Subject: Six-axis robot arm for our cells

We build small handling and welding cells and sell them through dealers to metalworking shops. We now want our own floor-mounted six-axis industrial robot arm, about 400 a year. The control cabinet is ours already. It has six three-phase 200 V servo outputs, 24 V for brakes and 5 V for encoders.

The arm must carry 8 kg, gripper included, with a reach of 1,389 mm from the upright axis to the wrist centre, because our cell layouts are drawn round that figure. The load's centre of gravity may lie 80 mm in front of the tool face and 50 mm to the side. An emergency stop can put 240 N on the tool face. The base has to turn 170° each way. We need 130°/s on the three main axes and 330, 360 and 600°/s on the wrist axes, in that order. The tool must return to a point within ±0.1 mm. With the wrist straight, the last 300 mm must pass between fixture walls 200 mm apart, at any roll. Our dealers' hoists limit the arm to 200 kg.

It bolts down with four M16 anchors on a 300 mm square. The tool face is ISO 9409-1-40-4-M6. Grippers need a 4 mm air line, 24 V and six signals at the elbow.

Expect 5 to 40 °C, grinding dust and oil mist. The arm has to pass ISO 10218-1. A dealer's fitter must be able to change any motor with hand tools while the arm stays bolted down.

The works cost, without cabinet, should stay under €9,000. We have machining centres, lathes, welding, a sheet-metal shop and an assembly hall. Foundries, die casters, moulders, forges, gear cutters, grinders, heat treaters, platers and electronics assemblers all supply us.

# The design

**What 8 kg asks of each axis**

The payload weighs 78.5 N. Stretched out level, its centre is 560 + 659 + 102 + 80 = 1,401 mm from the shoulder axis, which makes 110 N·m. I estimate the arm's own weight at another 310 N·m, so J2 must hold about 420 N·m, and near 800 while it speeds up in 0.25 s.

At the wrist, the load's centre is √(182² + 50²) = 189 mm from the J5 axis. That is 15 N·m at rest and 240 × 0.189 = 45 N·m in an emergency stop. J6 sees 78.5 × 0.05 = 4 N·m at rest and 12 N·m in the stop.

**Sharing out the reach**

The shoulder stands 170 mm forward of the upright axis and 530 mm above the floor. The link is 560 mm long. The forearm runs 640 mm forward at 155 mm above the elbow axis, so 170 + 560 + √(155² + 640²) = 1,389 mm.

J3 could be driven by a push rod from a motor at the shoulder. That keeps weight low, but adds a rod, a crank and sealed bearings. With motor and reducer at the elbow, 13.6 kg sits 560 mm out and costs J2 75 N·m. J2 has that to spare, so the rod loses on cost.

**Turning the base with the cables inside**

A J1 motor on the axis would be simplest, but then the harness must go round the outside. At 200 mm radius, 340° of travel means paying out 1.2 m of cable. I use a hollow cycloidal reducer instead, with the motor 97.5 mm behind the axis. A 26-tooth pinion drives a 104-tooth gear on the reducer's input, 4 × 32.5 = 130 to 1 in all. The harness passes through a 40 mm steel tube and a PVC pipe. It lies loose over 400 mm there, so it twists by 425° a metre.

The gears have 0.16 mm of play at 78 mm radius. The reducer divides it by 32.5, which leaves 0.09 mm in all at the wrist centre. That is why the gear pair sits ahead of the reducer.

**Torque and speed**

| Axis | Motor | Ratio | Rated / peak, N·m | Motor speed, rpm |
|---|---|---|---|---|
| J1 | 1.2 kW | 130 | 405 / 1,215 | 2,820 |
| J2 | 1.5 kW | 161 | 600 / 1,500 | 3,490 |
| J3 | 1.5 kW | 126 | 245 / 612 | 2,730 |
| J4 | 200 W | 83 | 35 / 98 | 4,580 |
| J5 | 100 W | 80 | 17 / 51 | 4,800 |
| J6 | 100 W | 50 | 10 / 23 | 5,000 |

The J2 and J3 motors may run at 4,500 rpm and the wrist's at 6,000. On J1, speeding the payload up in 0.25 s takes 8 × 1.57² × 9.1 = 180 N·m. I estimate arm and rotor at two to three times that again, still well under the peak.

J3 could use a smaller motor. It shares J2's because one type is cheaper to buy and for dealers to stock. J5 and J6 share one for the same reason. The three big reducers come with main bearings inside, so no large bearings need housings of their own.

**A wrist that fits between fixture walls**

A 100 W motor is 96 mm long behind its flange. On the J5 axis, outside the fork, it would reach 147 mm from the middle, and with the other cheek the wrist would be 224 mm wide. Motors behind the elbow with concentric shafts would be slim, but need long tubes and two more bevel pairs.

I lay both motors across the forearm, 151.5 and 219 mm behind the wrist axis. A toothed belt runs down each side. One drives a flat strain wave unit on J5. The other drives a cross shaft, a pair of mitre gears and the J6 unit. The fork is 153.6 mm wide over its covers, and its corners turn in a 177 mm circle. The price is that tilting J5 turns J6 a little, which the controller must take out.

**Stops that leave 170° free**

ISO 10218-1 calls for limits on the main axes. Two 34 mm buffers on a fixed block in the dog's path would stop J1 at about 157°. So a dog under the turret meets a 20 mm steel rocker, whose buffers sit lower down, under the dog's path. Contact comes at 171.5°.

Polyurethane takes about 5 J/cm³ at half its height. The J1 buffer has 46 cm³ after its screw holes, so 230 J against an estimated 190 J. J2 has 280 J against 250, and J3 110 J against 90. J4 to J6 have no hard stops and rely on the controller. Every motor has a spring-applied brake.

**Iron below the elbow, aluminium beyond it**

A kilogram at the elbow costs J2 5.5 N·m, and one at the wrist 12 N·m. Elbow housing, forearm and their cast covers are therefore A356, and the tilting body and nose are 6061. Turret and link are ductile iron, which is more than twice as stiff in the same section. The base is cast iron. In the turret, a 10 mm keel ties the shoulder to the floor, as J2's whole torque enters on one side.

At 400 a year, sand patterns pay and die-casting tools don't. Sand asks for draft, 1.2° on the sides of link and forearm, for cored rooms with wide mouths, and for stock on machined faces. One cover serves in three places. Tilting body and nose are milled. Flat covers, motor plates and brackets are laser-cut, and the brackets bent. Shafts, tube and tool flange are turned, and ground where seals or bearings run. The J1 gears are hobbed and case-hardened. Gaskets are cut from NBR sheet and buffers sawn from bar.

**Getting cables past J2 and J3**

Motors fill both axes, so the harness goes round them. Over J2 it runs in 880 mm of corrugated conduit, clamped at both ends. It then passes through the link and crosses J3 in a soft sheath. At J4 the wrist cables lie loose on the axis. The elbow housing has an eight-pin M12 socket and a 4 mm air union.

With the arm laid right back and the forearm raised, the barrel would push the loop over J2 aside, and rubbing could bare the 200 V and earth wires inside. The controller therefore stops J2 at 45° back, though its rear buffer stands at 86.5°. A controller fault could carry it past, so this hazard stays open: that buffer must move up to the limit, or the limit must be safety-rated. At 45° the elbow axis is 530 + 560 × cos 45° = 926 mm up, and no corner of the upper arm comes more than 270 mm below it over the loop. That leaves it at 656 mm, and the loop's top at about 630. Nearer upright, the elbow rises faster than the loop. The price is some room behind the arm.

**Building and servicing it**

Seal and rocker go into the base. The turret comes down with its reducer and is screwed from below. Tube, J1 motor, J2 reducer, link and J2 motor follow. The upper arm is built on a bench, hung on the link, and then takes its J3 motor. The main harness goes in last, before the outer covers.

The J1 motor lifts out of the open turret. J2's and J3's unscrew from outside once the arm is supported. J4's draws out through the rear of the barrel with its belt, once the wrist cables are unplugged and the cable bracket there is off, and the wrist motors come out from under the cheek covers.

**Check against the brief**

- Payload and load centre: not yet shown. J5 holds 16 N·m, tilting body included, of 17 rated at an estimated efficiency, so its heating in a fast cycle at 40 °C must be worked out and tested. If it runs too hot, J5 needs a larger motor.
- Emergency stop, 240 N: to be tested. The drives' peak torques cover it, closest at J5 with about 49 of 51 N·m, but in a stop the power is off and the brakes do the work. Their torque must first be worked out for each axis. The castings' strength needs a sum and a test too.
- Reach: met, 1,389 mm.
- Base travel: met, ±170°.
- Speeds: met by the motor speeds above.
- Repeatability, ±0.1 mm: to be tested.
- Fixture gap: met, 177 mm of 200.
- Mass: I estimate 180 kg of 200, which the sum of all pieces and a weighing must confirm.
- Anchors, tool face, air and signals: met, with holes on a 300 mm square, four M6 on a 40 mm circle, a 4 mm hose and eight pins.
- Cabinet supplies: the voltages match. Please confirm that the drives give up to 6.5 A, and 16.5 A at peak.
- Dust, oil mist and temperature: to be tested. The turret is open on top and relies on sealed motors and drain holes.
- ISO 10218-1: missed as it stands. The stops of J1, J2 and J3 can't be set to a smaller range, so that needs added stops or safety-rated limits in the cabinet. The model has neither: stops that take 190, 250 and 90 J have yet to be designed, unless you can confirm that your cabinet has such limits. The rest is to be assessed, with a stop test of the buffers.
- Motor changes: met by the layout, to be tried on the first arm.
- Cost: not costed, so the €9,000 is open until bought parts and castings are quoted and our hours added. Shared motors, repeated covers, bought reducers and sand castings serve it.

One weak spot stays open: the J2 conduit flexes as if on a 56 mm radius, where about 81 is usual, so I take a high-flex polyurethane grade made for robots, and it still needs a life test. Its maker must also rate it for 56 mm, or the loop must grow. Others I accept: the J1 buffers can be changed only with the turret lifted. The encoder batteries must be changed one at a time or with the controller on, or the zeros are lost.

design.py (build123d, millimetres) builds the pieces and their assembly, and ends with product, the parts list, where each made piece names the folder of its shop programs. Part 1 of 5:

FILE: design.py
"""Six-axis industrial arm: 8 kg payload, 1389 mm reach."""

import math
from functools import cache
from types import SimpleNamespace as Sizes
from typing import NamedTuple

from build123d import *


X, Y, Z = Vector(1, 0, 0), Vector(0, 1, 0), Vector(0, 0, 1)
ADD, CUT, KEEP = Mode.ADD, Mode.SUBTRACT, Mode.INTERSECT

# ---------------------------------------------------------------- axes; the arm reaches toward -y
J2_Y, J2_Z = -170, 530
LINK_LENGTH, ELBOW_OFFSET, WRIST_Y, TOOL_LENGTH = 560, 155, -640, 102
J2_POSE, J3_POSE, J5_POSE = -45, 39, 81  # forward or down from: link upright, forearm level, tool ahead

HERE = Location()
LINK = Pos(0, J2_Y, J2_Z) * Rot(J2_POSE, 0, 0)
ELBOW = LINK * Pos(0, 0, LINK_LENGTH) * Rot(J3_POSE, 0, 0)
FOREARM = ELBOW * Pos(0, 0, ELBOW_OFFSET)
WRIST = FOREARM * Pos(0, WRIST_Y, 0) * Rot(J5_POSE - 90, 0, 0)

SHOULDER_AXIS = Axis((0, J2_Y, J2_Z), X)  # in the turret
LINK_TOP_AXIS = Axis((0, 0, LINK_LENGTH), X)  # in the link
BARREL_AXIS = Axis((0, 0, ELBOW_OFFSET), Y)  # in the elbow housing
FORK_AXIS = Axis((0, WRIST_Y, 0), X)  # in the forearm
TOOL_AXIS = Axis((0, 0, 0), -Z)  # in the tilting body

# ---------------------------------------------------------------- shop standards
PITCH = {3: 0.5, 4: 0.7, 5: 0.8, 6: 1, 8: 1.25, 10: 1.5, 12: 1.75}
CLEAR = {3: 3.4, 4: 4.5, 5: 5.5, 6: 6.6, 8: 9, 10: 11}
HEAD = {3: 5.5, 4: 7, 5: 8.5, 6: 10, 8: 13, 10: 16}  # ISO 4762
HEX_KEY = {3: 2.5, 4: 3, 5: 4, 6: 5, 8: 6, 10: 8}
NUT = {3: 5.5, 5: 8}
COUNTERBORE = {3.4: 6.2, 4.5: 8, 5.5: 10, 6.6: 11, 9: 14.5}
KEY_SEAT = {3: (1.8, 1.4), 5: (3, 2.3), 6: (3.5, 2.8)}  # DIN 6885: depth in the shaft and in the hub
PLAY = 0.04  # comes off a pilot or shaft
PRESS, PIN_PRESS, SLEEVE_PRESS = 0.01, 0.03, 0.08  # interference of a bearing ring, a dowel and the seal sleeve
FLOAT = 0.4  # end play of a bearing that shares its axis with a reducer's
LEAD = 0.5  # lead-in chamfer
EDGE_BREAK = 0.4  # on the cut edges of castings that a hand meets; small machined pieces are tumbled
RING_LEAD, RING_LEAD_ANGLE = 1.8, 30  # and where an O-ring passes: its mouth is larger than the ring
DRAFT = 1.2
PRINT = 30  # a cored room runs this far past its mouth
GASKET, GASKET_GAP = 1, 0.8  # free and squeezed
CORD, GROOVE_W, GROOVE_DEPTH = 2, 2.7, 1.6  # O-rings; those on pilots are stretched by 2%
ZERO_D, ZERO_DEPTH = 6, 10  # a gauge pin passes a pair of these reamed holes when the axis is at zero

# ---------------------------------------------------------------- hard stops
# Polyurethane of 95 Shore A takes up 5 J a cubic centimetre at half its height, and one buffer works at each end: 230 J at J1, 280 J at J2 and 110 J at J3.
# At full speed and load, with the motor's rotor and with the weight's fall over the stroke, J1 brings 190 J, J2 250 J and J3 90 J.
J1_RANGE, J2_RANGE, J3_RANGE, OVERRUN = (-170, 170), (-85, 120), (-150, 80), 1.5
J2_BACK = -45  # the controller stops J2 here, well before its rear buffer: further back the barrel could rub the conduit's loop
BUFFER_FLOOR, BUFFER_BULGE = 5, 9
# A buffer's y points away from its axis, which lies reach from its middle. Its top slopes, or its inner side spreads toward the seat, by so many degrees.
J1_BUFFER = Sizes(length=28, width=55, height=34, slope=24, spread=0, screws=((0, -14), (0, 14)), y=134, reach=76.5)  # a wedge with its apex on the pivot: it is squeezed evenly
J2_BUFFER = Sizes(length=53, width=30, height=30, slope=0, spread=30, screws=((-13, 0), (13, 0)), x=-101, reach=90)
J3_BUFFER = Sizes(length=28, width=30, height=30, slope=0, spread=0, screws=((0, 0),), x=-91, reach=-100)
# The turret's dog tips the rocker, whose buffers lie under the dog's path. They are at half height at 12 degrees; the nose clears the drum up to 17.
ROCKER_T, ROCKER_Y, ROCKER_NOSE_Y, ROCKER_Z, PIVOT_Z, PIN_D, PIN_L = 20, (120, 154), 134, (89, 230), 100, 12, 60
WELL_Y, WELL_FLOOR, WELL_KNEE, WELL_WALL, ROCKER_PLAY = (119, 155), 85, 110, 10, 0.5  # the rocker's foot stands in a well under the deck, packed with grease
ANVIL_HALF, ANVIL_FOOT, ANVIL_Y, ANVIL_TOP = 72, 84, 116, 206
DOG_T, DOG_R, DOG_Z = 20, 159, 212
SEAT_DEPTH, SEAT_TAPER, ABUTMENT_TOP = 18, 5, (64, 78)
LINK_RELIEF_X, LINK_RELIEF = -111, [(-60, 453), (40, 442)]  # y, z: the turret's left edge falls away under the link at the end of the buffer's stroke

# ---------------------------------------------------------------- base
PLATE, PLATE_T, PLATE_CORNER = 340, 20, 20
ANCHOR_SQUARE, ANCHOR_D, JACK_SPAN = 300, 18, 260  # four M16 anchors, four M10 jacking holes
ANCHOR_SEAT_D, ANCHOR_SEAT_Z, DOWEL_D, DOWEL_Y = 29, 18, 10, 105  # for ISO 4762 screws on ISO 7092 washers; two dowels locate the base
DRUM_R, DRUM_TOP, BASE_WALL, FOOT_BORE = 169.5, 237, 7, 304
DECK_Z, DECK_T, DECK_BOSS_D, DECK_BORE = 133, 12, 180, 56
DECK_UNDER, J1_SEAT, J1_PILOT_DEPTH = 130, 146, 3
SUMP_D, SUMP_Z, J1_OUTLET_Z, J1_OUTLET_ANGLE, J1_OUTLET_RIB = 100, 142, 139, 22.5, (22, 17)  # old grease leaves under the reducer
DRAIN_D, DRAIN_ANGLES = 8, (35, 145)  # water leaves the deck through the drum's wall
J1_ZERO_R, J1_ZERO_ANGLE, J1_ZERO_LUG = 182, 60, 18
REAR_BOX_W, REAR_BOX_Y, REAR_BOX_TOP, REAR_BOX_WALL = 240, 270, 195, 12
PANEL_W, PANEL_H, PANEL_T, PANEL_Z, PANEL_RIM = 232, 176, 4, 100, 16
POWER_SOCKET = Sizes(x=-48, flange=113, cut=(82, 35), holes=(103, 32))  # heavy-duty housing size 16 B
SIGNAL_SOCKET = Sizes(x=58, flange=93, cut=(64, 35), holes=(83, 32))  # size 10 B
SOCKET_Z, AIR_INLET, PANEL_EARTH = 62, (74, 110), (-82, 125)
BOARD_W, BOARD_H, BOARD_T, BOARD_Z, BOARD_INSET, STANDOFF = 112, 52, 1.6, 138, 4.5, 10
BATTERY_Y, BATTERY_SEAT, BATTERY_LEAD_X = 224, 3, 42
BASE_CLIP_Y, BASE_CLIP_Z, EARTH_X = 126, 56, (-30, 36, 52)

# ---------------------------------------------------------------- turret
TURRET_R, TURRET_UNDER, TURRET_FLOOR, TURRET_TOP, TURRET_WALL = 171, 238.5, 261, 457, 7
SKIRT_R, SKIRT_Z, SKIRT_T, STEP_EDGE = 192.5, 249, 8, 1
FLAT_X, FLAT_WALL, COVER_SEAT_X = 127.5, 10, 126
CHIN_Z, CHIN_TOP, CHIN_ANGLE, CHIN_X, CHIN_EDGE, CHIN_BLEND = 319, 467, 35, (-66, 104), 14, 16  # the front leans out under the shoulder
WEDGE_Y, WEDGE_BLEND, WEDGE_COVE = -112, 20, 6  # foot of the flat left part of that slope, and its blends into drum and chin
TURRET_BACK = [(180, 320), (155, 320), (155, 352), (37, 435), (37, TURRET_TOP)]  # y, z of the side walls' top edge
TUB_X, TUB_Y = (-68, 94), -50  # the open top
ROOF = [(-40, 472), (-8, 450, 90), (18, 442.5, 10), (23, 442.5, 10), (50, 434, 300), (94, 426)]  # x, z of the front's top edge, which falls away under the motor
ROOF_EDGE, ROOF_WEB, ROOF_WEB_Y = 2, [(-48, 473), (-26, 474), (-26, 458)], (-263, -235)  # that edge is rounded, and a small web ties it to the shoulder
HUB_SCALLOP_R, MOTOR_SCALLOP_R = 121, 112  # room for the link's hub and the motor
SADDLE = [(-66, 545), (-52, 450), (-170, 450)]  # web behind the shoulder
KEEL_T, KEEL_Y, KEEL_BLEND = 10, -38, 3  # the chin's left wall runs on inside, and ties shoulder and web to the floor
SHOULDER_FACE, SHOULDER_R, SHOULDER_CONE, SHOULDER_NECK_R = -72.5, 106, (-30, -11), 91
MOTOR_FACE = 19  # J2 and J3
J1_BOSS_D, J1_FLANGE_Z, GEAR_ROOM_D, GEAR_ROOM_TOP = 232, 200, 166, 246
J1_PAD_Z, PINION_ROOM_D, PINION_ROOM_Z = 268, 52, 224
WASHER_ROOM_W, WASHER_ROOM_L, WASHER_ROOM_CORNER, WASHER_ROOM_Z = 28, 38, 12, 216  # it runs out into the gear room
PINION_BOSS_D, PINION_BOSS_Z = PINION_ROOM_D + 2 * TURRET_WALL, ANVIL_TOP + 5  # it passes over the base's anvil, both as cast
COVER_W, COVER_H, COVER_DEPTH, COVER_CORNER, COVER_WALL, COVER_INSET = 136, 89, 24, 15, 4, 12
COVER_Y, COVER_Z = 8, 357.5
WINDOW_Y, WINDOW_Z = (-18, 54), (322, 384)
FLOOR_HOLES = ((-63, 112), (-63, 138), (86, 94), (86, 126))  # tooling holes, which also drain the floor
CANOPY_X, CANOPY_W, CANOPY_T, CANOPY_INSET = (-90, 116), 72, 4, 12  # holds the top of the harness's twisting length
PIPE_D, PIPE_WALL, PIPE_PLAY, PIPE_SPIGOT = 50, 2.5, 0.4, 6  # encloses the harness from cable tube to canopy
GLAND = Sizes(d=56, height=30, flange=6, pcd=68, ear_d=12, conduit_r=8, cable_r=16.5)
EYE_AT, EYE_BOSS_D = (2, -140, 620), 30  # for an M12 eyebolt: the arm hangs upright from it with J2 at 24 and J3 at 80
J2_ZERO = (54, 83)  # y, z from the axis: the gauge pin comes in over the motor and behind the eyebolt's boss
TUBE_D, TUBE_BORE, TUBE_PILOT, TUBE_FLANGE, TUBE_FLANGE_T, TUBE_PCD, TUBE_END = 48, 40, 54, 80, 5, 68, 127
TUBE_RING_Z = 257

# ---------------------------------------------------------------- link: z runs from J2 to J3
LINK_INNER, LINK_CREASE, LINK_OUTER, LINK_HALF, LINK_CROWN_HALF, LINK_WALL = -114, -147, -186, 62, 40, 6
LINK_RAMPS, LINK_BLEND = (0, 87, 452, 544), 100  # z where the bow leaves one hub, levels, falls and meets the other
LOWER_HUB = Sizes(back=-134, neck_r=79, cone=(-109, -95), r=95, face=-74.5, lug=107, lug_half=62.5, lug_chamfer=2, room_d=66, outlet=-22)
UPPER_HUB = Sizes(back=-128.5, neck_r=63, cone=(-111, -98.5), r=76, face=-76.5, lug=-120, lug_half=28, lug_chamfer=5, room_d=44, outlet=10)
HUB_WALL, HUB_LIP_D, HUB_LIP_X = 9, 110, -72.5
OUTPUT_X = -92  # face of the J2 and J3 reducers
MOUTH_HALF, MOUTH_X, LINK_ROOM_Z = 45, -172, (72, 496)  # the harness leaves here and crosses J3 in its sheath, as the motor fills that axis
INLET_Y, INLET_Z, INLET_ANGLE = -28, 158, 40  # and enters here, by an elbow that aims the J2 conduit clear of the turret
INLET = Sizes(thread=40, pitch=1.5, stud=14, flats=46, nut=6, d=31, bend=22, reach=46, socket=14)
LINK_DRAIN_X = -135
HATCH_Z, HATCH_L, HATCH_W, HATCH_RIM, HATCH_DEPTH, HATCH_T = 314, 226, 104, 14, 4.5, 2
FINGER_D, FINGER_Z, FINGER_DEPTH = 28, 196, 7  # a notch under the hatch's edge
LINK_CLIP_X, LINK_CLIP_Z, LINK_EARTH_Y = -166, (255, 370), -22

# ---------------------------------------------------------------- elbow housing: origin on J3
ELBOW_FACE, BLOCK_HALF, BLOCK_CHAMFER, MOTOR_PAD_STEP, ELBOW_RING_R, ELBOW_RING_X, EAR_X = -71.5, 76, 11, 2, 83, -26, -57
EARS = [[(-40, 0), (-84, 0), (-84, 39), (-80, 64), (-72, 73), (-56, 79), (-40, 79)], [(10, -60), (10, -95), (18, -101), (52, -96), (66, -40)]]
GUSSET_X, GUSSET = (-57.5, 14.5), [(-79, 1), (-79, 7), (-172, 79), (-172, 130), (75, 130), (75, 1)]
GUSSET_ROOM = [(-86, 24, 4), (-165, 84, 4), (-165, 140), (-60, 140), (-60, 84, 4), (-86, 70, 4)]
BARREL_R, BARREL_WALL, BARREL_FRONT, BARREL_REAR = 74.5, 5.5, -246, 95
BULGE, BULGE_Y = [(10, 82), (46, 81), (85, 86, 14), (100, 134, 110), (82, 192, 60), (30, 221), (10, 200)], (-203, -34)  # houses the J4 motor, with room behind it to draw the belt off the input pulley
BULGE_ROOM = [(10, 90), (46, 87), (81, 91.5, 8), (94, 134, 104), (77, 188, 54), (28, 215), (10, 200)]
BOX_Y, BOX_W, BOX_H, BOX_CORNER, BOX_RIM_X, LID_DEPTH, LID_INSET = -118, 100, 132, 10, -136, 12, 12
LID_BOSS_W = 9  # slim, like the clip's shelf, so that the box's wall feeds them as they freeze
OUTLET_X, OUTLET_R, OUTLET_ANGLE, OUTLET_W, OUTLET_H = -122.5, 126, 52, 20, 22  # the harness leaves the box toward the J3 axis
OUTLET_LEAN, BOX_CLIP_SETBACK, BOX_SHELF = 20, 30, Sizes(x=(-9, 50), y=(-12, 50), t=10)  # its clip stands on a sloping shelf, and aims it clear of the link's hub
TOOL_PORT_X, TOOL_SOCKET_Z, TOOL_AIR_Z, SPOT_FACE_D = -104, 201, 176, 23
J4_SEAT, BULKHEAD_T, J4_MOUTH_D = -222, 14, 120
J4_PLATE_Y, J4_PLATE_T, J4_POST_R, J4_POST_D, J4_POST_ANGLES, J4_MOTOR_ANGLE = -170, 4, 58, 15, (22, 44, 256, 278), -30
J4_SLIDE, J4_DRAW = 3, 20  # travel of the motor plate in its slots, and along the barrel until the belt is free
J4_PORT_Y = -231
J4_VENT_ANGLE = 65
TOP_PAD_Y, TOP_PAD_H, TOP_PAD_W, TOP_PAD_HOLES = (0, -140), 10, 18, 40  # on the barrel, for a wire feeder or valves
J3_ZERO, J4_ZERO_R = (19, -91), 67.5
GUARD_D, GUARD_BORE, GUARD_L, GUARD_COLLAR_D, GUARD_COLLAR = 27, 23, 70, 46, 3
REAR_COVER_L, REAR_COVER_R, REAR_COVER_WALL, REAR_PCD = 65, 58, 4, 137
NOTCH_W, NOTCH_DEPTH = 20, 13  # the J3 motor's cables leave the barrel here
GROMMET_T, OUTLET_HOLE = 6, (18.5, 15.5)

# ---------------------------------------------------------------- forearm: origin on J4, above J3
DISC_Y, NECK_R, NECK_BORE, ROOT_HUB_D, ROOT_HUB_Y, ROOT_WALL_Y = (-247, -260), 47, 80, 92, -240, -255
ROOT_SEAT_D, ROOT_SEAT, ROOT_WASHER = 70, 1, (4.3, 9, 0.8)  # the output screws bear by ISO 7089 washers on a raised, machined seat
NECK_RIB = [(44, -8), (49.8, -7), (50, 0), (49.8, 7), (44, 8)]  # one of four
TRACK_L, TRACK_CONE = 11, (1.2, 3)  # hardened sleeve under the J4 seal
ARM_Y, ARM_R, ARM_HALF, ARM_ROOM = -365, 50, 51, 43
FORK_HALF, FORK_ROOT, FORK_WALL, FORK_PORT_D = 37.5, -532, 9, 67
FORK_COVER = (73, 90, 2)
CHEEK_DEPTH, CHEEK_R, CHEEK_WALL, CHEEK_SCREW_Y, CHEEK_SCREW_Z = 25, 44, 3.6, (-372, -458.5, -585), 39
CHEEK_RELIEF_D, CHEEK_RELIEF = 91, 6.5  # milled round the J5 reducer's flange
ARM_WINDOW_Y, ARM_WINDOW_Z = (-28, 24), (-24, 34)
SLIDE_X, SLIDE_H, SLIDE_T, SLIDE_HOLES = (-46, 44), 50, 3, ((-38, 31), (-18, 18))  # belt tensioning plates, x toward the elbow
SLIDE_TIGHTEN, SLIDE_SLACKEN = 1.5, 6.5  # a belt's teeth pass over a pulley's flange at 4.9
ARM_CLIP_Y, CLIP_POST_L, HAND_HOLE_D = -340, 35, 42
CARTRIDGE_D, CARTRIDGE_FLANGE, CARTRIDGE_T, CARTRIDGE_PCD = 44, 66, 5, 55

# ---------------------------------------------------------------- wrist: origin where J4, J5 and J6 meet
BODY_HALF, BODY_R, BODY_FLAT, BODY_END = 36, 47, 40, 60
BODY_WAIST, WAIST_R = 15, 42
BODY_BLEND, WAIST_BLEND = 12, 26  # where the rounds meet the flats
J5_ZERO_R, J6_NOTCH_W, J6_NOTCH_DEPTH, J6_NOTCH_R = 40, 2, 1, 23  # J6 is at zero when one blade lies in the notches of flange and nose
BODY_ROOM_D, BODY_ROOM_X = 48, -19
NOSE_FLATS, NOSE_D, NOSE_END, NOSE_PCD = 71, 81, 95, 71.5
FLANGE_D, FLANGE_T, FLANGE_PCD, FLANGE_RECESS, FLANGE_RECESS_DEPTH = 50, 15, 40, 25, 6  # ISO 9409-1-40-4-M6; 7 of the rim stand clear of the nose
FLANGE_SPIGOT, FLANGE_SPIGOT_L, FLANGE_CONE = 20, 2, (1.3, 3)
QUILL_D, QUILL_FLANGE, QUILL_T = 36, 46, 3  # cartridge of the J6 shaft
SHAFT_D, JOURNAL_D, SHAFT_ENDS, SHAFT_COLLAR, SHAFT_COLLAR_D = 8, 8.006, (14, 66), (36, 45), 12  # from the wrist centre; journals k5
END_WASHER, END_ROOM_D, END_GAP = (3.2, 12, 1), 13, 0.5  # an end screw draws each keyed hub against its shoulder
SHIM_T, CIRCLIP_D, CIRCLIP_W, LIP_BORE, SPACER_D = 2, 23, 1.1, 19, 21.9  # the shim holds a hub 1 clear of the circlip's lugs
CIRCLIP = Sizes(t=1, back=2.5, lug=4.2, hole=2, gap=5.1)  # DIN 472 22 x 1, as fitted
MITRE = Sizes(module=2, teeth=16, face=6, hub_d=17, backlash=0.16)

# ---------------------------------------------------------------- gears, belts, motors, reducers, bearings
J1_PINION = Sizes(module=1.5, teeth=26, face=18, length=35, hub_d=33)
J1_WHEEL = Sizes(module=1.5, teeth=104, face=15, length=28, hub_d=102, top=243, pcd=82)
BACKLASH, GEAR_PILOT = 0.08, 3
J1_MOTOR_Y = J1_PINION.module * (J1_PINION.teeth + J1_WHEEL.teeth) / 2
WASHER_ROOM_Y = J1_MOTOR_Y - (WASHER_ROOM_L - WASHER_ROOM_W) / 2

BELT_PITCH, BELT_W, BELT_BACK, BELT_LAND, J4_BELT, J5_BELT, J6_BELT = 3, 9, 0.8, 0.38, 255, 375, 510  # HTD 3M
BELT_TOOTH = [(0.95, 0), (0.85, 0.55), (0.4, 1.17)]  # half width, height
PULLEY_GROOVE = Sizes(depth=1.28, r=0.92, tip_r=0.3)
PULLEY_FACE, PULLEY_FLANGE_T = 10.3, 1.2
WRIST_PULLEY = Sizes(teeth=24, hub_d=16, hub=3.5, flange_d=26)
ROLL_PULLEY = Sizes(teeth=36, hub_d=28, hub=8.5, flange_d=38)
J4_WHEEL = Sizes(teeth=60, face=11)

MAIN_MOTOR = Sizes(frame=148, chamfer=14, flange=16, side=44, notch=57, body=135, cap_d=86, cap=33, ribs=6, pilot=130, pilot_l=6,
                   pcd=165, screw=8, shaft=22, shaft_l=45, collar=8, key=(6, 25), tap=6)
WAIST_MOTOR = Sizes(frame=110, chamfer=9, flange=12, side=32, notch=44, body=125, cap_d=76, cap=25, ribs=4, pilot=95, pilot_l=6,
                    pcd=130, screw=8, shaft=19, shaft_l=40, collar=7, key=(6, 25), tap=6)
ROLL_MOTOR = Sizes(frame=60, chamfer=4, flange=7, side=18, notch=23, body=84, cap_d=52, cap=20, ribs=0, pilot=50, pilot_l=3,
                   pcd=70, screw=4, shaft=14, shaft_l=26, collar=5, key=(5, 16), tap=0)
WRIST_MOTOR = Sizes(frame=40, chamfer=2.5, flange=5, side=11, notch=15, body=78, cap_d=38, cap=18, ribs=0, pilot=30, pilot_l=2.5,
                    pcd=45, screw=3, shaft=8, shaft_l=15, collar=3, key=(3, 8), tap=3)  # servo motors of this frame have a 3 mm key
RIB_PITCH, RIB_GROOVE, RIB_DEPTH, RIB_FLANK, CAP_RIBS = 12, 8, 4, 2, 28
MOTOR_RING_Z, CASE_RING_Z = 3.5, 4  # O-ring grooves, from the flange

# Cycloidal reducers. Heights run from the output face toward the motor.
RV50 = Sizes(output_d=160, front_d=182, front=6, flange_d=222, flange=(32, 54), pilot_d=182, length=66, pcd=204, screws=12, screw=8,
             output_pcd=125, output_screw=10, output_angles=range(0, 360, 45), bore=[(33, 0), (33, 48), (48, 48), (48, 64)], ring=104)
RV60 = Sizes(output_d=135, front_d=151, front=4, flange_d=183, flange=(27, 49), pilot_d=151, length=69.5, pcd=168, screws=16, screw=8,
             output_pcd=106, output_screw=8, output_angles=[g + a for g in (0, 120, 240) for a in range(-40, 41, 16)],
             bore=[(11, 0), (11, 60), (20, 60), (20, 67.5)], ring=122)
RV25 = Sizes(output_d=94, front_d=102, front=4, flange_d=133, flange=(26, 40), pilot_d=112, length=62, pcd=123, screws=16, screw=5,
             output_pcd=74, output_screw=8, output_angles=[g + a for g in (60, 180, 300) for a in (-26, 0, 26)],
             bore=[(11, 0), (11, 56), (20, 56), (20, 60)], ring=86)
SLEEVE_D, SLEEVE_BORE, SLEEVE_Z = 94, 56, (196, 218)  # input of the J1 reducer

# Strain wave units. Heights run from the seat toward the output.
SW25 = Sizes(body_d=90, body=(-27.5, 17), flange_d=115, flange=(0, 9), pcd=102, screws=12, screw=4, output_d=76, output=(2, 21), cam=(-17, -5),
             output_pcd=57, output_screws=12, output_screw=4, bore=29, shaft_d=35, input_d=42, input_end=-33.5, input_pcd=35.5)
SW20 = Sizes(body_d=70, body=(-6, 21), flange_d=88, flange=(-6, 0), pcd=79, screws=8, screw=3, output_d=54, output=(11, 24), cam=(0, 9),
             output_pcd=32, output_screws=6, output_screw=4, bore=0, shaft_d=SHAFT_COLLAR_D)
SW17 = Sizes(body_d=62, body=(0, 26), flange_d=0, flange=(0, 26), pcd=55, screws=8, screw=3, output_d=46, output=(14, 29), cam=(3, 12),
             output_pcd=35, output_screws=8, output_screw=3, bore=0, shaft_d=14)
J6_SEAT = TOOL_LENGTH - FLANGE_T - SW17.output[1]

GEAR_BEARING, TILT_BEARING, SHAFT_BEARING = (50, 65, 7), (40, 52, 7), (8, 22, 7)  # 6810, 6808, 608
J1_SEAL, J4_SEAL, J5_SEAL, J6_SEAL = (TUBE_D, 72, 8), (100, 120, 8), (70, 78, 5), (50, 62, 5)
TRUNK, BRANCH, TWIG = 18, 15, 8  # clips for the harness at J1, in the link and at J3, at J4
CONDUIT_D, CONDUIT_BORE, MOTOR_CABLE, J3_CABLE, ENCODER_CABLE, TOOL_CABLE = 23, 17, 9, 8, 3.8, 4.3  # the J2 conduit is corrugated polyurethane for robots
GLAND_BORES = {"conduit": ((GLAND.conduit_r, 0), CONDUIT_D), **{name: (polar(GLAND.cable_r, angle), d) for name, angle, d in (
    ("motor1", 95, MOTOR_CABLE), ("encoder1", 130, ENCODER_CABLE), ("motor2", 265, MOTOR_CABLE), ("encoder2", 230, ENCODER_CABLE))}}
NOTCH_BORES = {"motor3": ((-3, 0), J3_CABLE), "encoder3": ((5, 0), ENCODER_CABLE)}
BOARD_STANDOFF, CLIP_POST = (3, STANDOFF, PANEL_T), (5, CLIP_POST_L, 8)  # thread, body, stud
TURRET_BRACKET = Sizes(width=36, foot=24, leg=93, holes=22, hole_y=16, t=3, corner=4, clip=CONDUIT_D, clip_x=-12, clip_turn=45)
BARREL_BRACKET = Sizes(width=40, foot=56, leg=52, holes=18, hole_y=50, t=3, corner=6, clip=TWIG, clip_x=0, clip_turn=0)
TURRET_CLIP_R, TURRET_CLIP_ANGLE, BARREL_BRACKET_Y, BRACKET_PAD = 32, 45, 60, (30, 14)


# ================================================================ features
def polar(r, angle):
    return r * math.cos(math.radians(angle)), r * math.sin(math.radians(angle))


def rise(run, angle):
    return run * math.tan(math.radians(angle))


def across(axis, h=0):
    """The plane square to an axis, h along it. Its x points up on an axis along X, else along X."""
    return Plane(axis.position + axis.direction * h, x_dir=Z if abs(axis.direction.X) > 0.9 else X, z_dir=axis.direction)


def facing(at, out):
    return across(Axis(at, out)).location


def outline(plane, points):
    """A closed sketch through points; a third number rounds that corner."""
    with BuildSketch() as sketch:
        with BuildLine():
            Polyline(*dict.fromkeys(p[:2] for p in points), close=True)
        make_face()
        for p in points:
            if len(p) > 2:
                fillet(sketch.vertices().sort_by_distance((p[0], p[1], 0))[0], p[2])
    return plane * sketch.sketch


def turned(axis, profile, mode=ADD):
    """Revolves a profile of (radius, height) about an axis."""
    radial = across(axis).x_dir
    revolve(outline(Plane(axis.position, x_dir=radial, z_dir=radial.cross(axis.direction)), profile), axis, mode=mode)


def rod(axis, d, a, b, mode=ADD):
    turned(axis, [(0, a), (d / 2, a), (d / 2, b), (0, b)], mode)


def bore(axis, d, mouth, floor, sealed=False):
    """A bore with a lead-in at its mouth; a long one if an O-ring seals in it."""
    length, angle = (RING_LEAD, RING_LEAD_ANGLE) if sealed else (LEAD, 45)
    turned(axis, [(0, mouth), (d / 2 + rise(length, angle), mouth), (d / 2, mouth + math.copysign(length, floor - mouth)), (d / 2, floor), (0, floor)], CUT)


def prism(along, points, a, b, mode=ADD):
    """Extrudes an outline from a to b: (y, z) along X, (x, z) along Y, (x, y) along Z."""
    plane = Plane.YZ.offset(a) if along == X else Plane.XZ.offset(-a) if along == Y else Plane.XY.offset(a)
    extrude(outline(plane, points), amount=b - a, dir=along, mode=mode)


def rect(us, vs, corner=0):
    (u0, u1), (v0, v1) = us, vs
    return [(*p, corner) if corner else p for p in ((u0, v0), (u1, v0), (u1, v1), (u0, v1))]


def span(size, middle=0):
    return middle - size / 2, middle + size / 2


def quartered(points):
    """An outline from its first quarter."""
    return [q for turn in (1, 1j, -1, -1j) for q in (((complex(*p) * turn).real, (complex(*p) * turn).imag) for p in points)]


def ring(place, pcd, angles):
    """Points on a bolt circle; a count gives even steps that start half a step round."""
    if isinstance(angles, int):
        angles = [(k + 0.5) * 360 / angles for k in range(angles)]
    return spots(place, [polar(pcd / 2, a) for a in angles])


def spots(place, points):
    return [(place * Pos(*p)).position for p in points]


def way(place, direction):
    return (place * Pos(direction)).position - place.position


class Holes(NamedTuple):
    """Like holes: their mouths, the way these face, diameter and depth."""

    at: list
    out: Vector
    d: float
    depth: float
    pitch: float = 0  # tapped
    through: bool = True
    sink: float = 0  # depth of a counterbore
    reamed: bool = False

    @property
    def drilled(self):
        return self.depth if self.through else self.depth + 3 * self.pitch + self.reamed

    @property
    def core(self):
        return round(self.d - self.pitch - 0.2 * self.reamed + 0.001, 1)

    def moved(self, place):
        return self._replace(at=spots(place, self.at), out=way(place, self.out))


def tapped(at, out, m, depth, through=False, pitch=None):
    return Holes([Vector(p) for p in at], out, m, depth, pitch or PITCH[m], through)


def clear(at, out, m, depth, sink=0):
    return Holes([Vector(p) for p in at], out, CLEAR[m], depth, sink=sink)


def drill(*sets):
    for h in sets:
        steps = [(COUNTERBORE[h.d] / 2, h.sink)] if h.sink else []
        steps.append((h.d / 2, h.depth + 0.5 * h.through))
        if h.drilled > h.depth:
            steps.append((h.core / 2, h.drilled))
        tops = [-0.5] + [depth for _, depth in steps]
        with BuildPart(mode=Mode.PRIVATE) as tool:
            turned(Axis.Z, [(0, 0.5), *[(r, -z) for (r, end), top in zip(steps, tops) for z in (top, end)], (0, -tops[-1])])
        add([facing(p, h.out) * tool.part for p in h.at], mode=CUT)


def spur_teeth(gear, a, b):
    """An involute wheel from height a to b, with a tooth on +x."""
    pitch_r = gear.module * gear.teeth / 2
    root_r, tip_r, base_r = pitch_r - 1.25 * gear.module, pitch_r + gear.module, pitch_r * math.cos(math.radians(20))
    radii = [max(root_r, base_r) + (tip_r - max(root_r, base_r)) * f for f in (0, 0.4, 1)]
    flank = [(r, tooth_half_angle(r, pitch_r, gear.module, BACKLASH)) for r in radii]
    step, edges = 360 / gear.teeth, []
    for k in range(gear.teeth):
        up, down = ([polar(r, k * step + side * half) for r, half in flank] for side in (-1, 1))
        feet = [polar(root_r, k * step + angle) for angle in (-flank[0][1], flank[0][1], step - flank[0][1])]
        edges += [Edge.make_three_point_arc(*up), Edge.make_line(up[2], down[2]), Edge.make_three_point_arc(*down[::-1]), Edge.make_line(*feet[1:])]
        if base_r > root_r:
            edges += [Edge.make_line(feet[0], up[0]), Edge.make_line(down[0], feet[1])]
    extrude(Pos(0, 0, a) * Face(Wire(edges)), amount=b - a, dir=Z)


def tooth_half_angle(r, pitch_r, module, backlash):
    pressure = math.radians(20)
    roll = math.acos(min(pitch_r * math.cos(pressure) / r, 1))
    return math.degrees((math.pi * module / 2 - backlash) / (2 * pitch_r) + math.tan(pressure) - pressure - math.tan(roll) + roll)


def keyway_top(motor):
    """From the axis to the floor of a hub's keyway, DIN 6885."""
    return motor.shaft / 2 + KEY_SEAT[motor.key[0]][1]


def keyway(motor, a, b):
    prism(Z, rect((0, keyway_top(motor)), span(motor.key[0])), a, b, CUT)


def pitch_radius(pulley):
    return pulley.teeth * BELT_PITCH / (2 * math.pi)


def belt_centres(length, large=WRIST_PULLEY, small=WRIST_PULLEY):
    straight = length - (large.teeth + small.teeth) * BELT_PITCH / 2
    return (straight + math.sqrt(straight ** 2 - 8 * (pitch_radius(large) - pitch_radius(small)) ** 2)) / 4


def belt_height(pulley, motor):
    """From the motor's flange to the middle of its belt."""
    return motor.collar + pulley.hub + PULLEY_FLANGE_T + PULLEY_FACE / 2


def clip_reach(d):
    """A P-clip's screw lies this far beside its bundle."""
    return d / 2 + 7


def clip_height(d):
    """A P-clip's bundle lies this far above its seat."""
    return d / 2 + 2.3


def clip_hole(place, d, depth, through=False):
    return tapped([(clip_reach(d), 0, 0)], Z, 5, depth, through).moved(place)


# ================================================================ where the units sit, each in its link's frame
J1_REDUCER_AT = Pos(0, 0, J1_SEAT)
J1_MOTOR_AT = facing((0, J1_MOTOR_Y, J1_PAD_Z), -Z) * Rot(0, 0, -90)
J2_REDUCER_AT = across(SHOULDER_AXIS, OUTPUT_X).location
J2_MOTOR_AT = facing((MOTOR_FACE, J2_Y, J2_Z), -X)
J2_OUTPUT_AT = across(Axis.X, OUTPUT_X).location
J3_OUTPUT_AT = across(LINK_TOP_AXIS, OUTPUT_X).location
J3_REDUCER_AT = across(Axis.X, OUTPUT_X).location
J3_MOTOR_AT = facing((MOTOR_FACE, 0, 0), -X)
J4_REDUCER_AT = facing((0, J4_SEAT, ELBOW_OFFSET), -Y)
J4_PLATE_AT = facing((0, J4_PLATE_Y + J4_PLATE_T, ELBOW_OFFSET), -Y)
J4_MOTOR_XY = polar(belt_centres(J4_BELT, J4_WHEEL, ROLL_PULLEY), J4_MOTOR_ANGLE)
J4_MOTOR_AT = J4_PLATE_AT * Pos(*J4_MOTOR_XY)
J5_REDUCER_AT = across(FORK_AXIS, -ARM_HALF).location
J5_MOTOR_Y, J6_MOTOR_Y = (WRIST_Y + belt_centres(belt) for belt in (J5_BELT, J6_BELT))
J5_MOTOR_AT = facing((-ARM_HALF, J5_MOTOR_Y, 0), -X) * Rot(0, 0, 90)
J6_MOTOR_AT = facing((ARM_HALF, J6_MOTOR_Y, 0), X) * Rot(0, 0, -90)
J6_REDUCER_AT = across(TOOL_AXIS, J6_SEAT).location
CROSS_SHAFT_AT = across(FORK_AXIS).location
NOSE_AT = across(TOOL_AXIS).location

PANEL_AT = Plane((0, REAR_BOX_Y + GASKET_GAP, PANEL_Z), x_dir=-X, z_dir=Y).location
BOARD_AT = facing((0, REAR_BOX_Y + GASKET_GAP - STANDOFF, BOARD_Z), -Y)
SOCKET_SIZES = (POWER_SOCKET, SIGNAL_SOCKET)
SOCKETS_AT = [Pos(s.x, SOCKET_Z - PANEL_Z, PANEL_T) for s in SOCKET_SIZES]  # on the panel
BATTERY_AT = Pos(0, BATTERY_Y, REAR_BOX_TOP)
BATTERY_COVER_AT = BATTERY_AT * Pos(0, 0, GASKET_GAP)
LEFT_COVER_AT, RIGHT_COVER_AT = (Plane((s * COVER_SEAT_X, COVER_Y, COVER_Z), x_dir=Y * s, z_dir=X * s).location for s in (-1, 1))
HATCH_AT = facing((LINK_INNER - HATCH_DEPTH, 0, HATCH_Z), X)
LID_AT = facing((BOX_RIM_X - GASKET_GAP, BOX_Y, ELBOW_OFFSET), -X)
REAR_COVER_AT = across(BARREL_AXIS, BARREL_REAR + GASKET_GAP).location
CHEEKS_AT = [Plane((s * (ARM_HALF + GASKET_GAP), WRIST_Y, 0), x_dir=Y, z_dir=X * s).location for s in (-1, 1)]
FORK_COVER_AT = facing((0, FORK_ROOT - GASKET_GAP, 0), -Y)
TOOL_PORT_Y = BOX_Y + BOX_W / 2
TOOL_SOCKET_AT, TOOL_AIR_AT = (facing((TOOL_PORT_X, TOOL_PORT_Y, z), Y) for z in (TOOL_SOCKET_Z, TOOL_AIR_Z))
AIR_INLET_AT = Pos(AIR_INLET[0], AIR_INLET[1] - PANEL_Z, PANEL_T)  # on the panel
UNDER_GASKET = Pos(0, 0, -GASKET_GAP)

CANOPY_AT = Pos(0, 0, TURRET_TOP)
GLAND_AT = Pos(0, 0, CANOPY_T) * Rot(0, 0, TURRET_CLIP_ANGLE)  # on the canopy
TURRET_BRACKET_AT = GLAND_AT * Pos(TURRET_CLIP_R - TURRET_BRACKET.clip_x, -clip_height(CONDUIT_D))
INLET_AT = Plane((LINK_INNER, INLET_Y, INLET_Z), x_dir=Y, z_dir=X).location * Rot(0, 0, INLET_ANGLE)
BARREL_BRACKET_AT = Plane((-clip_height(TWIG), BARREL_BRACKET_Y, ELBOW_OFFSET), x_dir=Z, z_dir=Y).location
ROCKER_AT = Plane.YZ.offset(-ROCKER_T / 2).location


def buffer_place(link, hub, b, side):
    """The seat of a buffer that one flank of a hub's lug touches, with the link at its stop."""
    return link * Plane((b.x, side * (hub.lug_half + b.height), b.reach), x_dir=X * side * b.reach, z_dir=-Y * side).location


J1_BUFFERS_AT = [Plane((s * ROCKER_T / 2, J1_BUFFER.y, PIVOT_Z + J1_BUFFER.reach), x_dir=Y * s, z_dir=X * s).location for s in (-1, 1)]
J2_BUFFERS_AT = [buffer_place(Pos(0, J2_Y, J2_Z) * Rot(end + s * OVERRUN, 0, 0), LOWER_HUB, J2_BUFFER, -s) for end, s in zip(J2_RANGE, (-1, 1))]
J3_BUFFERS_AT = [buffer_place(Rot(-end - s * OVERRUN, 0, 0), UPPER_HUB, J3_BUFFER, -s) for end, s in zip(J3_RANGE, (-1, 1))]


def bracket_clip(b):
    return Plane((b.clip_x, 0, b.leg - 8), x_dir=X, z_dir=Y).location * Rot(0, 0, b.clip_turn)


# A clip's bundle runs along its y; its screw lies on its +x.
BASE_CLIP_AT = facing((0, BASE_CLIP_Y, BASE_CLIP_Z), -Z)
TURRET_CLIP_AT = CANOPY_AT * TURRET_BRACKET_AT * bracket_clip(TURRET_BRACKET)
LINK_CLIPS_AT = [Plane((LINK_CLIP_X, 0, z), x_dir=Y, z_dir=X).location for z in LINK_CLIP_Z]
OUTLET_AT = Rot(-OUTLET_ANGLE, 0, 0) * Plane((OUTLET_X, -OUTLET_R, 0), x_dir=Z, z_dir=-X).location
BOX_CLIP_AT = OUTLET_AT * Pos(0, 0, OUTLET_H / 2) * Rot(OUTLET_LEAN, 0, 0) * Pos(0, -BOX_CLIP_SETBACK, -clip_height(BRANCH))
OUTLET_GROMMET_AT = OUTLET_AT * facing((0, GROMMET_T / 2, OUTLET_H / 2), -Y)
NOTCH_GROMMET_AT = Pos(0, BARREL_REAR - NOTCH_DEPTH / 2, ELBOW_OFFSET - BARREL_R)
BARREL_CLIP_AT = BARREL_BRACKET_AT * bracket_clip(BARREL_BRACKET)
ARM_CLIP_AT = Plane((CLIP_POST_L - ARM_ROOM, ARM_CLIP_Y, 0), x_dir=-Z, z_dir=X).location


# ================================================================ hole patterns
def under(holes, place, depth, through=False):
    """The tapped holes that lie under a piece's clearance holes, when it sits at place."""
    m = next(m for m, d in CLEAR.items() if d == holes.d)
    return tapped([p - holes.out * holes.depth for p in holes.at], holes.out, m, depth, through).moved(place)


def motor_holes(m):
    return clear(ring(Pos(0, 0, -m.flange), m.pcd, 4), -Z, m.screw, m.flange)


def case_holes(r, out=-Z):
    a, b = r.flange
    return clear(ring(Pos(0, 0, b if out == Z else a), r.pcd, r.screws), out, r.screw, b - a)


def carrier_holes(r):
    """Tapped at J1; at J2 and J3 the screws pass through the carrier from the motor's side."""
    if r is RV50:
        return tapped(ring(HERE, r.output_pcd, r.output_angles), -Z, r.output_screw, 2 * r.output_screw + 2)
    return clear(ring(Pos(0, 0, r.length - 2), r.output_pcd, r.output_angles), Z, r.output_screw, r.length - 2)


def output_taps(r):
    return tapped(ring(Pos(0, 0, r.output[1]), r.output_pcd, r.output_screws), Z, r.output_screw, 2 * r.output_screw + 1.5)


def bracket_holes(b):
    return clear([(x, -b.hole_y, b.t) for x in span(b.holes)], Z, 4, b.t)


def grease_port(at, out, depth, d=6):
    """An M10 x 1 plug's thread, and the passage behind it."""
    return tapped([at], out, 10, 10, pitch=1), Holes([Vector(at)], out, d, depth, through=False)


def radial_port(axis, h, r, outward, depth, d=6):
    return grease_port(across(axis, h).origin + outward * r, outward, depth, d)


def zero_hole(at, out, through=0):
    return Holes([Vector(at)], out, ZERO_D, through or ZERO_DEPTH, through=bool(through), reamed=True)


def buffer_section(b):
    """(y, z): the two ends of the seat, then those of the top."""
    inner, outer = span(b.width)
    return [(inner - rise(b.height, b.spread), 0), (outer, 0), *((y, b.height + rise(y, b.slope)) for y in (outer, inner))]


def buffer_holes(b):
    top = max(z for _, z in buffer_section(b))
    return clear([(*p, top) for p in b.screws], Z, 6, top, sink=top - BUFFER_FLOOR)


def socket_holes(s):
    return clear(corners(*s.holes, 4), Z, 4, 4)


def corners(w, h, z):
    return [(*p, z) for p in rect(span(w), span(h))]


COVER_HOLES = clear(corners(COVER_W - 2 * COVER_INSET, COVER_H - 2 * COVER_INSET, COVER_DEPTH), Z, 6, COVER_DEPTH, sink=7)
PANEL_HOLES = clear([(i * (PANEL_W - PANEL_RIM) / 2, j * (PANEL_H - PANEL_RIM) / 2, PANEL_T) for i in (-1, 0, 1) for j in (-1, 0, 1) if i or j], Z, 4, PANEL_T)
BOARD_HOLES = Holes([Vector(p) for p in corners(BOARD_W - 2 * BOARD_INSET, BOARD_H - 2 * BOARD_INSET, BOARD_T)], Z, 3.2, BOARD_T)
HOLDER_HOLES = clear([(0, y, 2) for y in span(42)], Z, 3, 2)
CANOPY_HOLES = clear([(*p, CANOPY_T) for p in rect((CANOPY_X[0] + CANOPY_INSET, CANOPY_X[1] - CANOPY_INSET), span(CANOPY_W - 2 * CANOPY_INSET))], Z, 5, CANOPY_T)
GLAND_HOLES = clear([(0, y, GLAND.flange) for y in span(GLAND.pcd)], Z, 4, GLAND.flange)
TUBE_HOLES = clear(ring(Pos(0, 0, J1_PAD_Z + TUBE_FLANGE_T), TUBE_PCD, 4), Z, 4, TUBE_FLANGE_T)
J1_WHEEL_HOLES = clear(ring(Pos(0, 0, J1_WHEEL.top), J1_WHEEL.pcd, 6), Z, 5, J1_WHEEL.top - SLEEVE_Z[1], sink=9)
HATCH_HOLES = clear([(k * (HATCH_L - 2 * HATCH_RIM) / 6, y, HATCH_T) for k in (-3, -1, 1, 3) for y in span(HATCH_W - HATCH_RIM)], Z, 4, HATCH_T)
LID_HOLES = clear([(x, 0, LID_DEPTH) for x in span(BOX_H - 2 * LID_INSET)] + [(0, y, LID_DEPTH) for y in span(BOX_W - 2 * LID_INSET)], Z, 4, LID_DEPTH, sink=4.5)
REAR_HOLES = clear(ring(Pos(0, 0, REAR_COVER_L), REAR_PCD, range(30, 360, 90)), Z, 4, REAR_COVER_L, sink=REAR_COVER_L - 11)
J4_PLATE_HOLES = clear(ring(HERE, 2 * J4_POST_R, J4_POST_ANGLES), -Z, 5, J4_PLATE_T)
J4_WHEEL_HOLES = clear(ring(HERE, SW25.input_pcd, 6), -Z, 3, J4_WHEEL.face - GEAR_PILOT)
CHEEK_HOLES = clear([(y - WRIST_Y, z, CHEEK_DEPTH) for y in CHEEK_SCREW_Y for z in span(2 * CHEEK_SCREW_Z)], Z, 4, CHEEK_DEPTH, sink=8)
FORK_COVER_HOLES = clear(corners(FORK_COVER[0] - 18, FORK_COVER[1] - 16, FORK_COVER[2]), Z, 4, FORK_COVER[2])
SLIDE_SLOTS = clear([(*p, SLIDE_T) for p in rect(*SLIDE_HOLES)], Z, 4, SLIDE_T)
CARTRIDGE_HOLES = clear(ring(Pos(0, 0, ARM_HALF + CARTRIDGE_T), CARTRIDGE_PCD, 4), Z, 4, CARTRIDGE_T)
NOSE_HOLES = clear(ring(Pos(0, 0, NOSE_END), NOSE_PCD, 4), Z, 3, NOSE_END - BODY_END, sink=11)
FLANGE_HOLES = clear(ring(Pos(0, 0, TOOL_LENGTH), SW17.output_pcd, SW17.output_screws), Z, 3, FLANGE_T, sink=8)
J5_CASE_HOLES = case_holes(SW20)._replace(sink=3)

BASE_HOLES = Sizes(
    anchors=Holes([Vector(p) for p in corners(ANCHOR_SQUARE, ANCHOR_SQUARE, 0)], -Z, ANCHOR_D, PLATE_T),
    jacks=tapped(corners(ANCHOR_SQUARE, JACK_SPAN, 0), -Z, 10, PLATE_T, through=True),
    dowels=Holes([Vector(ANCHOR_SQUARE / 2, -DOWEL_Y) * s for s in (-1, 1)], -Z, DOWEL_D, 12, through=False, reamed=True),
    carrier=clear(ring(Pos(0, 0, DECK_UNDER), RV50.output_pcd, RV50.output_angles), -Z, 10, J1_SEAT - DECK_UNDER),
    pivot=Holes([Vector(0, DRUM_R, PIVOT_Z)], Y, PIN_D - PIN_PRESS, DRUM_R - WELL_Y[0] + WELL_WALL, reamed=True),
    zero=zero_hole((*polar(J1_ZERO_R, J1_ZERO_ANGLE), DRUM_TOP), Z),
    clip=clip_hole(BASE_CLIP_AT, TRUNK, 11),
    earth=tapped([(x, BASE_CLIP_Y, BASE_CLIP_Z) for x in EARTH_X], -Z, 5, 11),
    panel=under(PANEL_HOLES, PANEL_AT * UNDER_GASKET, 10),
    cover=under(COVER_HOLES, BATTERY_AT, 10),
    holder=under(HOLDER_HOLES, BATTERY_AT, 7),
    lead=Holes([Vector(BATTERY_LEAD_X, BATTERY_Y, REAR_BOX_TOP)], Z, 14, 18))
DECK_DRAINS = [Holes([Vector(*polar(DRUM_R, a), DECK_Z + DECK_T + DRAIN_D / 2 + 0.5)], Vector(polar(1, a)), DRAIN_D, BASE_WALL + 5) for a in DRAIN_ANGLES]
TURRET_HOLES = Sizes(
    tooling=Holes([Vector(*p, TURRET_FLOOR) for p in FLOOR_HOLES], Z, 6.6, TURRET_FLOOR - SKIRT_Z),
    left=under(COVER_HOLES, LEFT_COVER_AT, FLAT_WALL, through=True),
    right=under(COVER_HOLES, RIGHT_COVER_AT, FLAT_WALL, through=True),
    canopy=under(CANOPY_HOLES, CANOPY_AT, TURRET_WALL, through=True),
    eye=tapped([EYE_AT], Z, 12, 23),
    j1_case=under(case_holes(RV50), J1_REDUCER_AT, 16),
    j1_motor=under(motor_holes(WAIST_MOTOR), J1_MOTOR_AT, 14.5),
    tube=under(TUBE_HOLES, HERE, 11),
    j1_zero=zero_hole((*polar(J1_ZERO_R, J1_ZERO_ANGLE), SKIRT_Z), -Z, SKIRT_T),
    j2_zero=zero_hole(Vector(SHOULDER_FACE, *J2_ZERO) + SHOULDER_AXIS.position, -X, 56),
    j2_case=under(case_holes(RV60), J2_REDUCER_AT, 15),
    j2_motor=under(motor_holes(MAIN_MOTOR), J2_MOTOR_AT, 16))
J2_BUFFER_TAPS = [under(buffer_holes(J2_BUFFER), at, 9) for at in J2_BUFFERS_AT]
LINK_HOLES = Sizes(
    lower=under(carrier_holes(RV60), J2_OUTPUT_AT, 22),
    upper=under(carrier_holes(RV25), J3_OUTPUT_AT, 22),
    inlet=Holes([INLET_AT.position], X, INLET.thread + 0.5, LINK_WALL),
    j2_zero=zero_hole((LOWER_HUB.face, *J2_ZERO), X),
    j3_zero=zero_hole(Vector(UPPER_HUB.face, *J3_ZERO) + LINK_TOP_AXIS.position, X),
    outlets=tapped([(hub.back, 0, z + hub.outlet) for z, hub in ((0, LOWER_HUB), (LINK_LENGTH, UPPER_HUB))], -X, 10, HUB_WALL, through=True, pitch=1),
    drain=Holes([Vector(LINK_DRAIN_X, LINK_HALF, LINK_ROOM_Z[0] + DRAIN_D / 2 + 0.5)], Y, DRAIN_D, LINK_WALL + 1),
    hatch=under(HATCH_HOLES, HATCH_AT, 7, through=True),
    earth=tapped([(LINK_CLIP_X, LINK_EARTH_Y, LINK_CLIP_Z[1])], X, 5, 11),
    lower_clip=clip_hole(LINK_CLIPS_AT[0], BRANCH, 11),
    upper_clip=clip_hole(LINK_CLIPS_AT[1], BRANCH, 11))
ELBOW_HOLES = Sizes(
    tooling=Holes([Vector(GUSSET_X[1], -138, 66), Vector(EAR_X, 38, -88)], X, 6.6, GUSSET_X[1] - GUSSET_X[0]),
    j3_case=under(case_holes(RV25), J3_REDUCER_AT, 13),
    j3_motor=under(motor_holes(MAIN_MOTOR), J3_MOTOR_AT, 16),
    j4_case=under(case_holes(SW25, Z), J4_REDUCER_AT, 8.5),
    j4_plate=under(J4_PLATE_HOLES, J4_PLATE_AT, 14),
    lid=under(LID_HOLES, LID_AT * UNDER_GASKET, 9),
    rear=under(REAR_HOLES, REAR_COVER_AT * UNDER_GASKET, 10),
    clip=clip_hole(BOX_CLIP_AT, BRANCH, BOX_SHELF.t, through=True),
    bracket=under(bracket_holes(BARREL_BRACKET), BARREL_BRACKET_AT, 8.5),
    pads=tapped([(x, y, ELBOW_OFFSET + BARREL_R + TOP_PAD_H) for y in TOP_PAD_Y for x in span(TOP_PAD_HOLES)], Z, 6, 10),
    j3_zero=zero_hole((ELBOW_FACE, *J3_ZERO), -X, EAR_X - ELBOW_FACE),
    j4_zero=zero_hole((0, BARREL_FRONT, ELBOW_OFFSET + J4_ZERO_R), -Y),
    socket=tapped([TOOL_SOCKET_AT.position], Y, 16, BARREL_WALL, through=True, pitch=1.5),
    air=tapped([TOOL_AIR_AT.position], Y, 12, BARREL_WALL, through=True, pitch=1))
J3_BUFFER_TAPS = [under(buffer_holes(J3_BUFFER), at, 13) for at in J3_BUFFERS_AT]
J4_OUTPUT_Y = J4_SEAT - SW25.output[1]
ARM_SIDE_T = ARM_HALF - ARM_ROOM
FOREARM_HOLES = Sizes(
    root=clear(ring(facing((0, ROOT_WALL_Y, 0), -Y), SW25.output_pcd, SW25.output_screws), -Y, 4, J4_OUTPUT_Y - ROOT_WALL_Y),
    left=under(CHEEK_HOLES, CHEEKS_AT[0] * UNDER_GASKET, ARM_HALF - FORK_HALF, through=True),
    right=under(CHEEK_HOLES, CHEEKS_AT[1] * UNDER_GASKET, ARM_HALF - FORK_HALF, through=True),
    j5_plate=under(SLIDE_SLOTS, J5_MOTOR_AT, ARM_SIDE_T + 2),
    j6_plate=under(SLIDE_SLOTS, J6_MOTOR_AT, ARM_SIDE_T, through=True),
    j5_case=under(J5_CASE_HOLES, J5_REDUCER_AT, 8),
    cartridge=under(CARTRIDGE_HOLES, CROSS_SHAFT_AT, 8.5),
    fork=under(FORK_COVER_HOLES, FORK_COVER_AT * UNDER_GASKET, FORK_WALL, through=True),
    j4_zero=zero_hole((0, DISC_Y[0], J4_ZERO_R), Y, DISC_Y[0] - DISC_Y[1] + 1),
    j5_zero=zero_hole((ARM_HALF, WRIST_Y, J5_ZERO_R), X, ARM_HALF - FORK_HALF),
    clip=clip_hole(ARM_CLIP_AT * Pos(0, 0, -CLIP_POST_L), TWIG, ARM_SIDE_T, through=True))
J5_OUTPUT_X = SW20.output[1] - ARM_HALF
BODY_HOLES = Sizes(
    output=clear(ring(across(Axis.X, BODY_ROOM_X).location, SW20.output_pcd, SW20.output_screws), X, 4, BODY_ROOM_X - J5_OUTPUT_X, sink=4),
    j6_case=under(case_holes(SW17, Z), J6_REDUCER_AT, 10),
    zero=zero_hole((BODY_HALF, -J5_ZERO_R, 0), X),
    nose=under(NOSE_HOLES, NOSE_AT, 7))

# Grease goes in on the motor's side of each cycloidal reducer and out beyond it: through the base's deck, and the backs of the link's hubs
J1_INLET = grease_port((-47, 15, J1_PAD_Z), Z, J1_PAD_Z - GEAR_ROOM_TOP + 1)
J1_OUTLET = radial_port(Axis.Z, J1_OUTLET_Z, DRUM_R, Vector(polar(1, J1_OUTLET_ANGLE)), DRUM_R - SUMP_D / 2 + 6, 9)
J2_INLET = radial_port(SHOULDER_AXIS, 2, SHOULDER_NECK_R, Vector(0, *polar(1, 22)), 32)
J3_INLET = grease_port((-8, BLOCK_HALF, -22), Y, 34)
# The strain wave units are closed and greased for life. The ring between J4's output bearing and its lip seal is filled from below, until fresh grease leaves the open vent.
J4_INLET, J4_VENT = (radial_port(BARREL_AXIS, J4_PORT_Y, BARREL_R, out, BARREL_R - J4_MOUTH_D / 2 + 1) for out in (-Z, X.rotate(Axis.Y, -J4_VENT_ANGLE)))
MITRE_INLET = grease_port((0, BODY_FLAT, -23), Y, BODY_FLAT - QUILL_D / 2 + 1)
MITRE_VENT = radial_port(Axis.X, 0, WAIST_R, Vector(0, *polar(1, 40)), WAIST_R - BODY_ROOM_D / 2 + 1)

PANEL_EARTH_TAP = tapped([(PANEL_EARTH[0], PANEL_EARTH[1] - PANEL_Z, 0)], -Z, 5, PANEL_T, through=True)
PANEL_TAPS = [*(under(socket_holes(s), at, PANEL_T, through=True) for s, at in zip(SOCKET_SIZES, SOCKETS_AT)), PANEL_EARTH_TAP,
              tapped([(-p.X, p.Y + BOARD_Z - PANEL_Z, PANEL_T) for p in BOARD_HOLES.at], Z, 3, PANEL_T, through=True),
              tapped([AIR_INLET_AT.position], Z, 12, PANEL_T, through=True, pitch=1)]
CANOPY_TAPS = [under(holes, at, CANOPY_T, through=True) for holes, at in ((bracket_holes(TURRET_BRACKET), TURRET_BRACKET_AT), (GLAND_HOLES, GLAND_AT))]
ROCKER_TAPS = under(buffer_holes(J1_BUFFER), ROCKER_AT.inverse() * J1_BUFFERS_AT[1], ROCKER_T, through=True)
ROCKER_EYE = Holes([Vector(ROCKER_Y[1], PIVOT_Z, ROCKER_T / 2)], X, PIN_D + 0.1, ROCKER_Y[1] - ROCKER_Y[0])
J4_PLATE_TAPS = under(motor_holes(ROLL_MOTOR), Pos(*J4_MOTOR_XY), J4_PLATE_T, through=True)
SLIDE_TAPS = under(motor_holes(WRIST_MOTOR), HERE, SLIDE_T, through=True)
TOOL_TAPS = tapped(ring(Pos(0, 0, TOOL_LENGTH), FLANGE_PCD, 4), Z, 6, 9)
TOOL_DOWEL = Holes([Vector(0, FLANGE_PCD / 2, TOOL_LENGTH)], Z, 6, 7, through=False, reamed=True)
ROLL_PULLEY_TAP = tapped([(ROLL_PULLEY.hub_d / 2, 0, 5.5)], X, 4, ROLL_PULLEY.hub_d / 2 - keyway_top(ROLL_MOTOR), through=True)
SLEEVE_TAPS = under(J1_WHEEL_HOLES, HERE, 11)
J4_WHEEL_AT = Pos(0, 0, SW25.input_end - J4_WHEEL_HOLES.depth)  # on the J4 reducer
J4_INPUT_TAPS = under(J4_WHEEL_HOLES, J4_WHEEL_AT, 5)._replace(through=True)


# ================================================================ castings: a skin, less a cored room; s is the stock on machined faces
@cache
def base_skin(s=0):
    with BuildPart() as skin:
        prism(Z, rect(span(PLATE), span(PLATE), PLATE_CORNER), -s, PLATE_T)
        rod(Axis.Z, 2 * DRUM_R, 0, DRUM_TOP + s)
        prism(Y, rect(span(REAR_BOX_W), (-s, REAR_BOX_TOP - BATTERY_SEAT)), 0, REAR_BOX_Y + s)  # connector box
        prism(Z, rect(span(COVER_W + 4), (BATTERY_Y - COVER_H / 2 - 2, REAR_BOX_Y + s)), REAR_BOX_TOP - BATTERY_SEAT - 1, REAR_BOX_TOP + s)  # seat of the battery cover
        with BuildSketch(Plane.XY.offset(DRUM_TOP - J1_ZERO_LUG)):
            SlotCenterPoint(polar(DRUM_R, J1_ZERO_ANGLE), polar(J1_ZERO_R, J1_ZERO_ANGLE), J1_ZERO_LUG)
        extrude(amount=J1_ZERO_LUG + s)
    return skin.part


def rocker_vee(wall, top):
    """(x, z) of the vee in which the rocker tips: the well, and over it the cheeks on which the buffers bear."""
    knee, rim = (ROCKER_T / 2 + ROCKER_PLAY + wall + rise(z - PIVOT_Z, J1_BUFFER.slope) for z in (WELL_KNEE, top))
    right = [(knee, WELL_FLOOR - wall, 3 + wall), (knee, WELL_KNEE), (rim, top)]
    return right + [(-x, *rest) for x, *rest in right[::-1]]
